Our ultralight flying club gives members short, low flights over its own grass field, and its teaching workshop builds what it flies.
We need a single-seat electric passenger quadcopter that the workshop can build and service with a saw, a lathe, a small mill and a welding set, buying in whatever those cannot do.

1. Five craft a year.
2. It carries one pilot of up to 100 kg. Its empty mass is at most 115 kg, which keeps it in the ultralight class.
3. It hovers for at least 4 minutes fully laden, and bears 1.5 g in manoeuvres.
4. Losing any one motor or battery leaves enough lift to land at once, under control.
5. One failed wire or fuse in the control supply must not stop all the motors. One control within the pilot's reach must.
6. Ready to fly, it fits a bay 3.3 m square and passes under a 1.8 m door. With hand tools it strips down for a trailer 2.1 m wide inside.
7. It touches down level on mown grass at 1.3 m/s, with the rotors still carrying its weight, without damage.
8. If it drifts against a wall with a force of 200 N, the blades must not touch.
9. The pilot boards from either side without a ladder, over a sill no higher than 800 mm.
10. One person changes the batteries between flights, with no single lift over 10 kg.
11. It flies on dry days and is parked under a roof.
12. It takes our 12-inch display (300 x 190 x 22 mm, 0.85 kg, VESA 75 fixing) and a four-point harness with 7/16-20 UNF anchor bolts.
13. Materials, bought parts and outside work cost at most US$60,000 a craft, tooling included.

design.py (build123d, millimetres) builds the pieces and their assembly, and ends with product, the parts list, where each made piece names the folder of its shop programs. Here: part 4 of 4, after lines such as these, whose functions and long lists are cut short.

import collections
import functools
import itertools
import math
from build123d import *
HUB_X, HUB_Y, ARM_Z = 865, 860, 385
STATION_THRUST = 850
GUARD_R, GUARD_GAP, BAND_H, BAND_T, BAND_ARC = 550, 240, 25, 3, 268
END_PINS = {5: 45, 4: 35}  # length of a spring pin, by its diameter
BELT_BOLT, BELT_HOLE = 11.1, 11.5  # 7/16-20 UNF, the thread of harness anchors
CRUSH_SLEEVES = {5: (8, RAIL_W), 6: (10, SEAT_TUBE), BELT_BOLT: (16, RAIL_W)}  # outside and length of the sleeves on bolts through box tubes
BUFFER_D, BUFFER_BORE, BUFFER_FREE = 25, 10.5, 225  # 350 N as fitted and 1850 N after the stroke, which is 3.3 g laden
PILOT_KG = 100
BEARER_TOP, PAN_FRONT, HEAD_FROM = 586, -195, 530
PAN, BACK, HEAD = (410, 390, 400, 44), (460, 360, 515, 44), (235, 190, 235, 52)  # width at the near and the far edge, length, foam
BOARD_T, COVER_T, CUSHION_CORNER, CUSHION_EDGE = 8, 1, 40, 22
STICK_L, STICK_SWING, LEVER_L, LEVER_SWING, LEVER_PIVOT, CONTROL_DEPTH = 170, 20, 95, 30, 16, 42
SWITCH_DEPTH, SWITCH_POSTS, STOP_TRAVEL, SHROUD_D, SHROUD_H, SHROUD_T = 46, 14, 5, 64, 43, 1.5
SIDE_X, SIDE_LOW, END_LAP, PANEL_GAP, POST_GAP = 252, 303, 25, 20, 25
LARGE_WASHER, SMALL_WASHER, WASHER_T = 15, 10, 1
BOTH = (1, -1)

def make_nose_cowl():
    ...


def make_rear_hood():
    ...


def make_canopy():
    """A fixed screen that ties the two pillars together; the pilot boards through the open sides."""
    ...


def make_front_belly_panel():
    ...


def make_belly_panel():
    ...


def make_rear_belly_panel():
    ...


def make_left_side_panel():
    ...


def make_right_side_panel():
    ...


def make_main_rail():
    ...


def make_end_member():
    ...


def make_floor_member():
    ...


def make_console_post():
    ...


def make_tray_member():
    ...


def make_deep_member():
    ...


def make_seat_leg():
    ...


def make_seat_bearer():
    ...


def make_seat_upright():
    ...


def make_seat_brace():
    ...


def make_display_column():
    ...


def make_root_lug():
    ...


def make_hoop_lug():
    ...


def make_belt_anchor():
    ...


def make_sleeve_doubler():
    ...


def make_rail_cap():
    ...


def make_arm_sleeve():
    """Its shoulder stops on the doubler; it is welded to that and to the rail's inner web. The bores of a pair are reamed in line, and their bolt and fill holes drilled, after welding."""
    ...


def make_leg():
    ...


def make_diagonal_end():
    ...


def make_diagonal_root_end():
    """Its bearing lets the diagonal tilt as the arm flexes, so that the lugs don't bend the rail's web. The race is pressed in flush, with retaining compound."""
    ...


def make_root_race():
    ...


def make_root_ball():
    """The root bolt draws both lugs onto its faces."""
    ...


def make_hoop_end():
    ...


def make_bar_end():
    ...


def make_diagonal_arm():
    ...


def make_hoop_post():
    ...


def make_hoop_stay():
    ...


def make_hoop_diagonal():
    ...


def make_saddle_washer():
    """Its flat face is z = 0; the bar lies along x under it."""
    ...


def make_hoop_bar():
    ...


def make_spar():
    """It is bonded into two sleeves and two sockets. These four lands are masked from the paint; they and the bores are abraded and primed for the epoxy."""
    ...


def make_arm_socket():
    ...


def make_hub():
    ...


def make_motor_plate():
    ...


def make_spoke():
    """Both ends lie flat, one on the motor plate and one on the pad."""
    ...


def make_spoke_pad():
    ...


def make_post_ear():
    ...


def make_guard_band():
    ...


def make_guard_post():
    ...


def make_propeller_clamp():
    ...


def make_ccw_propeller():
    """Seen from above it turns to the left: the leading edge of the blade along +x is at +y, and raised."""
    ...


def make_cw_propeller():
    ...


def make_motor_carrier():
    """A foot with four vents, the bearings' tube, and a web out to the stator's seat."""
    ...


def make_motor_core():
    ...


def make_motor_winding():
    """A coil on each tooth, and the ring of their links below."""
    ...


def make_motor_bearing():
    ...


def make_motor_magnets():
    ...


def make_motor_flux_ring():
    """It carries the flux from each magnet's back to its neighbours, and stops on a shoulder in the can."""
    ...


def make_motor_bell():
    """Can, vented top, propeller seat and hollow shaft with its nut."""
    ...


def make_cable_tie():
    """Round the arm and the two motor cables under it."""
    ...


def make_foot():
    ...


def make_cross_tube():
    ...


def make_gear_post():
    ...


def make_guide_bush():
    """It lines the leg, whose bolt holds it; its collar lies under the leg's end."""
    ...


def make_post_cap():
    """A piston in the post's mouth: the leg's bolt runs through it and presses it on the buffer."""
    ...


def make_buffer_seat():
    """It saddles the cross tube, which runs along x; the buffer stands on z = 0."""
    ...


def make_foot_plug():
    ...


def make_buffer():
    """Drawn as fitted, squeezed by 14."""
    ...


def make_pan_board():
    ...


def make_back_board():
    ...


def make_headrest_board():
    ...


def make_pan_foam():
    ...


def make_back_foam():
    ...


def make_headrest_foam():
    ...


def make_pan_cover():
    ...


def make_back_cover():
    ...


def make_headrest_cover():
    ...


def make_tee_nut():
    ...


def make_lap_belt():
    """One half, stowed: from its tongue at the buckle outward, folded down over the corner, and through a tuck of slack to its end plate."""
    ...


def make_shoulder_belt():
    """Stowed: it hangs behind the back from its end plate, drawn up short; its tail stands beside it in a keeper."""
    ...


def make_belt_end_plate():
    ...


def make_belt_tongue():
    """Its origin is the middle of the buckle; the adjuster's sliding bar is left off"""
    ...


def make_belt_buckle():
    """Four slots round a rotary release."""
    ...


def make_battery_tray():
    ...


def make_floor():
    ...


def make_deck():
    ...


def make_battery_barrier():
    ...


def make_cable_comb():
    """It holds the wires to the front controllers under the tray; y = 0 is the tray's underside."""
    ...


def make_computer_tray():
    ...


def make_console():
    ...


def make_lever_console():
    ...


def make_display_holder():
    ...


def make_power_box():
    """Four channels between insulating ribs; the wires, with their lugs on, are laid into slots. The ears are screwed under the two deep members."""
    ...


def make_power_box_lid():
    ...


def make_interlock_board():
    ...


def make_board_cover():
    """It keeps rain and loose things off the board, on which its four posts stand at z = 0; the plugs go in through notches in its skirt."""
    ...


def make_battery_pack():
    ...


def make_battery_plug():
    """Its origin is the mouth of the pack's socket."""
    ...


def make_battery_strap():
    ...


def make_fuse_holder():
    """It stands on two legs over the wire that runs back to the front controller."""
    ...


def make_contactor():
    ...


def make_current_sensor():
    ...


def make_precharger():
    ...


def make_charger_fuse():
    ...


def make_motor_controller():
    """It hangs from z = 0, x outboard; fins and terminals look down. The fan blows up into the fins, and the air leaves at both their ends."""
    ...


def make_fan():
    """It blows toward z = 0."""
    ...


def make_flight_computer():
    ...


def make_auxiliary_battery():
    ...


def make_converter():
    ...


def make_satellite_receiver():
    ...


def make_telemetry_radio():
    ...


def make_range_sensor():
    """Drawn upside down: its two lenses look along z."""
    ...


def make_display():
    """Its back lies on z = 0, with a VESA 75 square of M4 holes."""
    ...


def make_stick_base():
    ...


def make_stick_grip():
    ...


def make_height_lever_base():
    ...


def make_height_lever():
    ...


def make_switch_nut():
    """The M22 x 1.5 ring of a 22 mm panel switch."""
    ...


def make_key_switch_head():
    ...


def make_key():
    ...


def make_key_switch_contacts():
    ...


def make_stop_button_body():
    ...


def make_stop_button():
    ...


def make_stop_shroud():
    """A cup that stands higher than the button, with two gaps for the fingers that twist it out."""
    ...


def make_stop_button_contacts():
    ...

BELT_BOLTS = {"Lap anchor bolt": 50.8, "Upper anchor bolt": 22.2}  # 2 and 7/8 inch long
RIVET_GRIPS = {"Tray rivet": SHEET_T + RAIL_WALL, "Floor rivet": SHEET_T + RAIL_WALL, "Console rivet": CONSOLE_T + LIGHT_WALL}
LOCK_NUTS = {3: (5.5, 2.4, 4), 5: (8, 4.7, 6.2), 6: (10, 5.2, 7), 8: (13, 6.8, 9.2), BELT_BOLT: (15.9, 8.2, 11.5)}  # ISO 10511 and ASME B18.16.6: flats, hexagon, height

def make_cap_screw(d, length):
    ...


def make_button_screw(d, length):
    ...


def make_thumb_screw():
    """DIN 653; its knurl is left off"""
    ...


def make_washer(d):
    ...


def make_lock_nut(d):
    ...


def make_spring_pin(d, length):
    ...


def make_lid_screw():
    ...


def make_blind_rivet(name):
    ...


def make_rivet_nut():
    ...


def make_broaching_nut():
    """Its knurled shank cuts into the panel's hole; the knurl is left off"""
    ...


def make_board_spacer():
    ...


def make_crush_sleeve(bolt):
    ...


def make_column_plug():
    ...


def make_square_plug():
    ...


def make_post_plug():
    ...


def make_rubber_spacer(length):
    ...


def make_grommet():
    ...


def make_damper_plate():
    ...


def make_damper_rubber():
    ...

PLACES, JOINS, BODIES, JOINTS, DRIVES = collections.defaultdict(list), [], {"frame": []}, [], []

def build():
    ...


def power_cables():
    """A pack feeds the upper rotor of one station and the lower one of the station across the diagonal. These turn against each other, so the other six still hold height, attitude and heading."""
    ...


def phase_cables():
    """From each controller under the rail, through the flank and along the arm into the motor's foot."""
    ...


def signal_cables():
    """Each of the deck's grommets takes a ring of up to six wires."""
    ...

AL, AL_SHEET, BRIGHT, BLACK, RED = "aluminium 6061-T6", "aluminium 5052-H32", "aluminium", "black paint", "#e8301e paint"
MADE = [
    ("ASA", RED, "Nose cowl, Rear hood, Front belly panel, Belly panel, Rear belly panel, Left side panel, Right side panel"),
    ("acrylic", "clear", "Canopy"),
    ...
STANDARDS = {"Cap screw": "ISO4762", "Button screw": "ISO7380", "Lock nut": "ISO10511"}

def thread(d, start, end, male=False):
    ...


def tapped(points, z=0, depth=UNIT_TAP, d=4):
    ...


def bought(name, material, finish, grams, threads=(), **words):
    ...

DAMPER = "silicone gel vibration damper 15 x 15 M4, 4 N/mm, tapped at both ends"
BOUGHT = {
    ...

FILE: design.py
    **{name: bought(f"socket head cap screw 7/16-20 UNF x {length}", "alloy steel 12.9", "blackened steel", round(15 + 0.76 * length), [thread(BELT_BOLT, (0, 0, 0), (0, 0, -length), male=True)]) for name, length in BELT_BOLTS.items()},
    "Belt nut": bought("nylon-insert lock nut 7/16-20 UNF", "zinc steel", "zinc steel", 9, tapped([(0, 0)], 0, LOCK_NUTS[BELT_BOLT][2], BELT_BOLT)),
    "Buffer": bought(f"polyurethane spring {BUFFER_D} x {BUFFER_FREE}, bore {BUFFER_BORE}, 80 Shore A, 25 N/mm", "TPU", "black rubber", 108),
    "Saddle washer": bought("saddle washer M8 for tube dia. 36", "aluminium", BRIGHT, 2),
    "Damper plate": bought(DAMPER, "zinc steel", "zinc steel", 2.3, tapped([(0, 0)], 0, 5.2)),
    "Damper rubber": bought(DAMPER, "silicone", "black rubber", 2.4),
    "Foot plug": bought("tube end plug for tube dia. 40", "LDPE", "black plastic", 7),
    "Post plug": bought("tube end plug for tube dia. 12", "LDPE", "black plastic", 0.6),
    "Column plug": bought("tube end plug for tube 30 x 30", "LDPE", "black plastic", 3.5),
    "Square plug": bought("tube end plug for tube 25 x 25", "LDPE", "black plastic", 2.5),
    "Cable tie": bought("cable tie 4.8 x 300", "PA6", "black plastic", 2, flexible=True),
    "Grommet": bought("push-in cable grommet 20 x 15, for 1.5 mm sheet", "rubber", "black rubber", 1.9, flexible=True),
    "Panel cushion": bought("rubber spacer 20 x 20, bore 6", "rubber EPDM", "black rubber", 8),
    "Post cushion": bought("rubber spacer 20 x 25, bore 6", "rubber EPDM", "black rubber", 10),
    "Board spacer": bought("aluminium round spacer M3 x 8, plain, outside 6", "aluminium", BRIGHT, 0.4),
    **{name: bought("blind rivet 4 x 6, dome, aluminium, grip 1 to 3" if grip < 3 else "blind rivet 4 x 8, dome, aluminium, grip 3 to 5", "aluminium", BRIGHT, 0.6, set=True) for name, grip in RIVET_GRIPS.items()},
    "Thumb screw": bought("knurled thumb screw DIN 653 M5 x 16", "stainless steel 303", "stainless steel", 12, [thread(5, (0, 0, 0), (0, 0, -16), male=True)]),
    "Large washer": bought("large washer ISO 7093 M5, 15 across", "stainless steel 304", RED, 1.2),
    "Canopy washer": {"bought": "NYLON M5"},
    "Rivet nut": bought("blind rivet nut M5, flat head, sheet 0.5-3, steel", "zinc steel", "zinc steel", 2, tapped([(0, 0)], -6.5, -5.5, 5)),
    "Broaching nut": bought("knurled broaching nut M5 for plastics and laminates, sheet 1.5, hole 6.9", "stainless steel 304", "stainless steel", 1.5, tapped([(0, 0)], -1.5, 4.5, 5)),
    "Tee nut": bought("tee nut M6 x 9, four prongs, steel", "mild steel", "zinc steel", 3.8, tapped([(0, 0)], -7.7, 9, 6)),
    "Lid screw": {"bought": "TAPPING 2.9x9.5"},
    **{name: bought(f"aluminium round spacer, bore {bolt + 0.4:g}, outside {d}, {length} long", "aluminium", BRIGHT, round(0.0013 * d * d * length, 1)) for name, (bolt, (d, length)) in zip(("Crush sleeve M5", "Crush sleeve M6", "Belt sleeve"), CRUSH_SLEEVES.items())},
    **{f"Spring pin {d}x{length}": bought(f"slotted spring pin ISO 8752 {d} x {length}", "spring steel", "oiled spring steel", round(0.0037 * d * d * length, 1)) for d, length in END_PINS.items()}}


def pieces():
    made = {name: {"folder": name.lower().replace(" ", "_"), "material": material, "finish": finish} for material, finish, names in MADE for name in names.split(", ")}
    standards = {name: {"bought": name.replace(kind, standard)} for name in PLACES for kind, standard in STANDARDS.items() if name.startswith(kind)}
    for name in ("Button screw M5x8", "Button screw M5x40"):  # the heads on the shell are in its colour
        standards[name].update(material="stainless steel 304", finish=RED)
    return {**made, **BOUGHT, **standards}


def copies(piece, name):
    return [place * piece for place in PLACES[name]]


if __name__ == "__main__":
    ORDER = build()
    assembly = Compound(children=[
        *copies(make_main_rail(), "Main rail"),  # Main rail
        *copies(make_end_member(), "End member"),  # End member
        *copies(make_floor_member(), "Floor member"),  # Floor member
        *copies(make_tray_member(), "Tray member"),  # Tray member
        *copies(make_deep_member(), "Deep member"),  # Deep member
        *copies(make_seat_leg(), "Seat leg"),  # Seat leg
        *copies(make_seat_upright(), "Seat upright"),  # Seat upright
        *copies(make_seat_bearer(), "Seat bearer"),  # Seat bearer
        *copies(make_seat_brace(), "Seat brace"),  # Seat brace
        *copies(make_display_column(), "Display column"),  # Display column
        *copies(make_belt_anchor(), "Belt anchor"),  # Belt anchor
        *copies(make_root_lug(), "Root lug"),  # Root lug
        *copies(make_hoop_lug(), "Hoop lug"),  # Hoop lug
        *copies(make_rail_cap(), "Rail cap"),  # Rail cap
        *copies(make_sleeve_doubler(), "Sleeve doubler"),  # Sleeve doubler
        *copies(make_arm_sleeve(), "Arm sleeve"),  # Arm sleeve
        *copies(make_leg(), "Leg"),  # Leg
        *copies(make_console_post(), "Console post"),  # Console post
        *copies(make_rivet_nut(), "Rivet nut"),  # Rivet nut
        *copies(make_square_plug(), "Square plug"),  # Square plug
        *copies(make_column_plug(), "Column plug"),  # Column plug
        *copies(make_floor(), "Floor"),  # Floor
        *copies(make_motor_controller(), "Motor controller"),  # Motor controller
        *copies(make_fan(), "Fan"),  # Fan
        *copies(make_cap_screw(4, 35), "Cap screw M4x35"),  # Cap screw M4x35
        *copies(make_button_screw(4, 8), "Button screw M4x8"),  # Button screw M4x8
        *copies(make_deck(), "Deck"),  # Deck
        *copies(make_grommet(), "Grommet"),  # Grommet
        *copies(make_range_sensor(), "Range sensor"),  # Range sensor
        *copies(make_auxiliary_battery(), "Auxiliary battery"),  # Auxiliary battery
        *copies(make_converter(), "Converter"),  # Converter
        *copies(make_satellite_receiver(), "Satellite receiver"),  # Satellite receiver
        *copies(make_telemetry_radio(), "Telemetry radio"),  # Telemetry radio
        *copies(make_damper_plate(), "Damper plate"),  # Damper plate
        *copies(make_damper_rubber(), "Damper rubber"),  # Damper rubber
        *copies(make_button_screw(4, 6), "Button screw M4x6"),  # Button screw M4x6
        *copies(make_computer_tray(), "Computer tray"),  # Computer tray
        *copies(make_flight_computer(), "Flight computer"),  # Flight computer
        *copies(make_board_spacer(), "Board spacer"),  # Board spacer
        *copies(make_interlock_board(), "Interlock board"),  # Interlock board
        *copies(make_board_cover(), "Board cover"),  # Board cover
        *copies(make_cap_screw(3, 35), "Cap screw M3x35"),  # Cap screw M3x35
        *copies(make_lock_nut(3), "Lock nut M3"),  # Lock nut M3
        *copies(make_blind_rivet("Floor rivet"), "Floor rivet"),  # Floor rivet
        *copies(make_hoop_post(), "Hoop post"),  # Hoop post
        *copies(make_hoop_end(), "Hoop end"),  # Hoop end
        *copies(make_spring_pin(4, 35), "Spring pin 4x35"),  # Spring pin 4x35
        *copies(make_cap_screw(8, 25), "Cap screw M8x25"),  # Cap screw M8x25
        *copies(make_lock_nut(8), "Lock nut M8"),  # Lock nut M8
        *copies(make_hoop_stay(), "Hoop stay"),  # Hoop stay
        *copies(make_hoop_bar(), "Hoop bar"),  # Hoop bar
        *copies(make_bar_end(), "Bar end"),  # Bar end
        *copies(make_cap_screw(8, 35), "Cap screw M8x35"),  # Cap screw M8x35
        *copies(make_cap_screw(8, 50), "Cap screw M8x50"),  # Cap screw M8x50
        *copies(make_saddle_washer(), "Saddle washer"),  # Saddle washer
        *copies(make_hoop_diagonal(), "Hoop diagonal"),  # Hoop diagonal
        *copies(make_cap_screw(8, 60), "Cap screw M8x60"),  # Cap screw M8x60
        *copies(make_crush_sleeve(BELT_BOLT), "Belt sleeve"),  # Belt sleeve
        *copies(make_belt_end_plate(), "Belt end plate"),  # Belt end plate
        *copies(make_cap_screw(BELT_BOLT, BELT_BOLTS["Lap anchor bolt"]), "Lap anchor bolt"),  # Lap anchor bolt
        *copies(make_cap_screw(BELT_BOLT, BELT_BOLTS["Upper anchor bolt"]), "Upper anchor bolt"),  # Upper anchor bolt
        *copies(make_lock_nut(BELT_BOLT), "Belt nut"),  # Belt nut
        *copies(make_belt_buckle(), "Belt buckle"),  # Belt buckle
        *copies(make_belt_tongue(), "Belt tongue"),  # Belt tongue
        *copies(make_lap_belt(), "Lap belt"),  # Lap belt
        *copies(make_shoulder_belt(), "Shoulder belt"),  # Shoulder belt
        *copies(make_button_screw(4, 12), "Button screw M4x12"),  # Button screw M4x12
        *copies(make_back_board(), "Back board"),  # Back board
        *copies(make_tee_nut(), "Tee nut"),  # Tee nut
        *copies(make_back_foam(), "Back foam"),  # Back foam
        *copies(make_back_cover(), "Back cover"),  # Back cover
        *copies(make_crush_sleeve(6), "Crush sleeve M6"),  # Crush sleeve M6
        *copies(make_cap_screw(6, 35), "Cap screw M6x35"),  # Cap screw M6x35
        *copies(make_headrest_board(), "Headrest board"),  # Headrest board
        *copies(make_headrest_foam(), "Headrest foam"),  # Headrest foam
        *copies(make_headrest_cover(), "Headrest cover"),  # Headrest cover
        *copies(make_pan_board(), "Pan board"),  # Pan board
        *copies(make_pan_foam(), "Pan foam"),  # Pan foam
        *copies(make_pan_cover(), "Pan cover"),  # Pan cover
        *copies(make_power_box(), "Power box"),  # Power box
        *copies(make_fuse_holder(), "Fuse holder"),  # Fuse holder
        *copies(make_contactor(), "Contactor"),  # Contactor
        *copies(make_current_sensor(), "Current sensor"),  # Current sensor
        *copies(make_precharger(), "Precharger"),  # Precharger
        *copies(make_charger_fuse(), "Charger fuse"),  # Charger fuse
        *copies(make_power_box_lid(), "Power box lid"),  # Power box lid
        *copies(make_lid_screw(), "Lid screw"),  # Lid screw
        *copies(make_button_screw(5, 20), "Button screw M5x20"),  # Button screw M5x20
        *copies(make_battery_tray(), "Battery tray"),  # Battery tray
        *copies(make_blind_rivet("Tray rivet"), "Tray rivet"),  # Tray rivet
        *copies(make_cable_comb(), "Cable comb"),  # Cable comb
        *copies(make_battery_pack(), "Battery pack"),  # Battery pack
        *copies(make_battery_strap(), "Battery strap"),  # Battery strap
        *copies(make_battery_plug(), "Battery plug"),  # Battery plug
        *copies(make_battery_barrier(), "Battery barrier"),  # Battery barrier
        *copies(make_thumb_screw(), "Thumb screw"),  # Thumb screw
        *copies(make_console(), "Console"),  # Console
        *copies(make_lever_console(), "Lever console"),  # Lever console
        *copies(make_stop_shroud(), "Stop shroud"),  # Stop shroud
        *copies(make_stick_base(), "Stick base"),  # Stick base
        *copies(make_stick_grip(), "Stick grip"),  # Stick grip
        *copies(make_height_lever_base(), "Height lever base"),  # Height lever base
        *copies(make_height_lever(), "Height lever"),  # Height lever
        *copies(make_key_switch_head(), "Key switch head"),  # Key switch head
        *copies(make_key(), "Key"),  # Key
        *copies(make_stop_button_body(), "Stop button body"),  # Stop button body
        *copies(make_stop_button(), "Stop button"),  # Stop button
        *copies(make_switch_nut(), "Switch nut"),  # Switch nut
        *copies(make_key_switch_contacts(), "Key switch contacts"),  # Key switch contacts
        *copies(make_stop_button_contacts(), "Stop button contacts"),  # Stop button contacts
        *copies(make_blind_rivet("Console rivet"), "Console rivet"),  # Console rivet
        *copies(make_display(), "Display"),  # Display
        *copies(make_display_holder(), "Display holder"),  # Display holder
        *copies(make_cap_screw(4, 14), "Cap screw M4x14"),  # Cap screw M4x14
        *copies(make_crush_sleeve(5), "Crush sleeve M5"),  # Crush sleeve M5
        *copies(make_cap_screw(5, 50), "Cap screw M5x50"),  # Cap screw M5x50
        *copies(make_lock_nut(5), "Lock nut M5"),  # Lock nut M5
        *copies(make_left_side_panel(), "Left side panel"),  # Left side panel
        *copies(make_broaching_nut(), "Broaching nut"),  # Broaching nut
        *copies(make_rubber_spacer(PANEL_GAP), "Panel cushion"),  # Panel cushion
        *copies(make_rubber_spacer(POST_GAP), "Post cushion"),  # Post cushion
        *copies(make_washer(LARGE_WASHER), "Large washer"),  # Large washer
        *copies(make_button_screw(5, 40), "Button screw M5x40"),  # Button screw M5x40
        *copies(make_right_side_panel(), "Right side panel"),  # Right side panel
        *copies(make_front_belly_panel(), "Front belly panel"),  # Front belly panel
        *copies(make_rear_belly_panel(), "Rear belly panel"),  # Rear belly panel
        *copies(make_belly_panel(), "Belly panel"),  # Belly panel
        *copies(make_canopy(), "Canopy"),  # Canopy
        *copies(make_washer(SMALL_WASHER), "Canopy washer"),  # Canopy washer
        *copies(make_rear_hood(), "Rear hood"),  # Rear hood
        *copies(make_nose_cowl(), "Nose cowl"),  # Nose cowl
        *copies(make_button_screw(5, 8), "Button screw M5x8"),  # Button screw M5x8
        *copies(make_buffer(), "Buffer"),  # Buffer
        *copies(make_buffer_seat(), "Buffer seat"),  # Buffer seat
        *copies(make_guide_bush(), "Guide bush"),  # Guide bush
        *copies(make_post_cap(), "Post cap"),  # Post cap
        *copies(make_cross_tube(), "Cross tube"),  # Cross tube
        *copies(make_foot(), "Foot"),  # Foot
        *copies(make_foot_plug(), "Foot plug"),  # Foot plug
        *copies(make_gear_post(), "Gear post"),  # Gear post
        *copies(make_cap_screw(6, 55), "Cap screw M6x55"),  # Cap screw M6x55
        *copies(make_lock_nut(6), "Lock nut M6"),  # Lock nut M6
        *copies(make_spar(), "Spar"),  # Spar
        *copies(make_hub(), "Hub"),  # Hub
        *copies(make_arm_socket(), "Arm socket"),  # Arm socket
        *copies(make_guard_band(), "Guard band"),  # Guard band
        *copies(make_guard_post(), "Guard post"),  # Guard post
        *copies(make_post_ear(), "Post ear"),  # Post ear
        *copies(make_post_plug(), "Post plug"),  # Post plug
        *copies(make_motor_plate(), "Motor plate"),  # Motor plate
        *copies(make_spoke(), "Spoke"),  # Spoke
        *copies(make_spoke_pad(), "Spoke pad"),  # Spoke pad
        *copies(make_motor_carrier(), "Motor carrier"),  # Motor carrier
        *copies(make_motor_core(), "Motor core"),  # Motor core
        *copies(make_motor_winding(), "Motor winding"),  # Motor winding
        *copies(make_motor_bearing(), "Motor bearing"),  # Motor bearing
        *copies(make_motor_bell(), "Motor bell"),  # Motor bell
        *copies(make_motor_magnets(), "Motor magnets"),  # Motor magnets
        *copies(make_motor_flux_ring(), "Motor flux ring"),  # Motor flux ring
        *copies(make_cap_screw(6, 14), "Cap screw M6x14"),  # Cap screw M6x14
        *copies(make_cap_screw(6, 16), "Cap screw M6x16"),  # Cap screw M6x16
        *copies(make_button_screw(6, 16), "Button screw M6x16"),  # Button screw M6x16
        *copies(make_diagonal_arm(), "Diagonal arm"),  # Diagonal arm
        *copies(make_diagonal_end(), "Diagonal end"),  # Diagonal end
        *copies(make_diagonal_root_end(), "Diagonal root end"),  # Diagonal root end
        *copies(make_root_race(), "Root race"),  # Root race
        *copies(make_root_ball(), "Root ball"),  # Root ball
        *copies(make_spring_pin(5, 45), "Spring pin 5x45"),  # Spring pin 5x45
        *copies(make_cap_screw(8, 80), "Cap screw M8x80"),  # Cap screw M8x80
        *copies(make_cap_screw(6, 60), "Cap screw M6x60"),  # Cap screw M6x60
        *copies(make_cable_tie(), "Cable tie"),  # Cable tie
        *copies(make_cw_propeller(), "CW propeller"),  # CW propeller
        *copies(make_propeller_clamp(), "Propeller clamp"),  # Propeller clamp

        *copies(make_cap_screw(6, 40), "Cap screw M6x40"),  # Cap screw M6x40
        *copies(make_ccw_propeller(), "CCW propeller"),  # CCW propeller
    ])
    ROTORS = [drive["joint"] for drive in DRIVES]
    product = {
        "name": "Single-seat passenger quadcopter",
        "yearly": 5,
        "pieces": pieces(),
        "bodies": BODIES,
        "joins": JOINS,
        "joints": JOINTS,
        "stops": [
            *[{"joint": "height lever", "at": way * LEVER_SWING, "between": ["Height lever-1", "Height lever base-1"]} for way in BOTH],
            {"joint": "stop button", "at": STOP_TRAVEL, "between": ["Stop button-1", "Stop button body-1"]}],
        "drives": DRIVES,
        "tools": [{"on": "Pan board-1", "at": [0, PAN_FRONT + PAN[2] / 2, BEARER_TOP + BOARD_T + PAN[3]], "payload_kg": PILOT_KG}],
        "carries": [{"on": ["Pan board-1"], "newtons": 10 * PILOT_KG}],
        "balances": True,
        # Drive rails: four packs, 100 V full and 85 to 89 V under load, each 160 A in a hover and 300 A for seconds at the peak. A pack feeds, through its
        #   plug, a 250 A fuse, a contactor and a current sensor, one upper and the diagonally opposite lower rotor, on 25 mm2 red and black wires.
        #   A precharger across each contactor fills the controllers' capacitors before it lets the coil pull in. Each controller (80 A, 150 A at the
        #   peak) drives one motor through three 10 mm2 cores in a sleeve, and its own fan at 12 V. The motors have neither brake nor encoder: the
        #   controllers slow them and read their back-EMF. The rails are isolated from the frame. The packs are charged in place, under the hatch.
        # Avionics rails, 12 V 4 A: lane A from the auxiliary battery, lane B from the converter, whose second outlet charges that battery. The converter
        #   is fed from the first channel's contactor through a 2 A fuse, on the controllers' side, and starts only after the precharge is over. Each lane has
        #   its own plug, 7.5 A fuse, pole of the key, pole of the stop button, two-core leads to these, and inlet on the flight computer; either lane alone
        #   flies the craft. Lane A also feeds the display.
        # 5 V rail: 1 A from the flight computer for the receiver, radio, range sensor, stick and height lever, each on its own lead.
        # Signals: a CAN bus for each pack, to its rear and on to its front controller; a lead to each current sensor, which passes on its pack's
        #   monitoring; a video lead to the display.
        # Stop circuit: each contactor coil (0.4 A) is held by both lanes through two diodes and a fuse of its own, and no computer can drop it. The key
        #   or the stop button opens both lanes and cuts all eight drives.
        "cables": power_cables() + phase_cables() + signal_cables(),
        "order": ORDER,
        "show": [
            {"move": {"key": 90}, "seconds": 0.6},
            {"move": {"height lever": LEVER_SWING, **dict.fromkeys(ROTORS, 900)}, "seconds": 1.5},
            {"move": {"stick.tilt": STICK_SWING, **dict.fromkeys(ROTORS, 2340)}, "seconds": 1.2, "steady": True},
            {"move": {"stick.tilt": -STICK_SWING, **dict.fromkeys(ROTORS, 3780)}, "seconds": 1.2, "steady": True},
            {"move": {"stick.tilt": 0, "height lever": 0, **dict.fromkeys(ROTORS, 4680)}, "seconds": 1.5}],
        "spec": {
            "size": [2 * (HUB_X + GUARD_R), None, None],
            "grams": 115000,
            "volts": 100,
            "loads": [{"on": f"Hub-{k}", "newtons": STATION_THRUST, "way": [0, 0, 1]} for k in range(1, 5)],
            "mates": [["Display holder-1", "VESA 75"]]},
    }
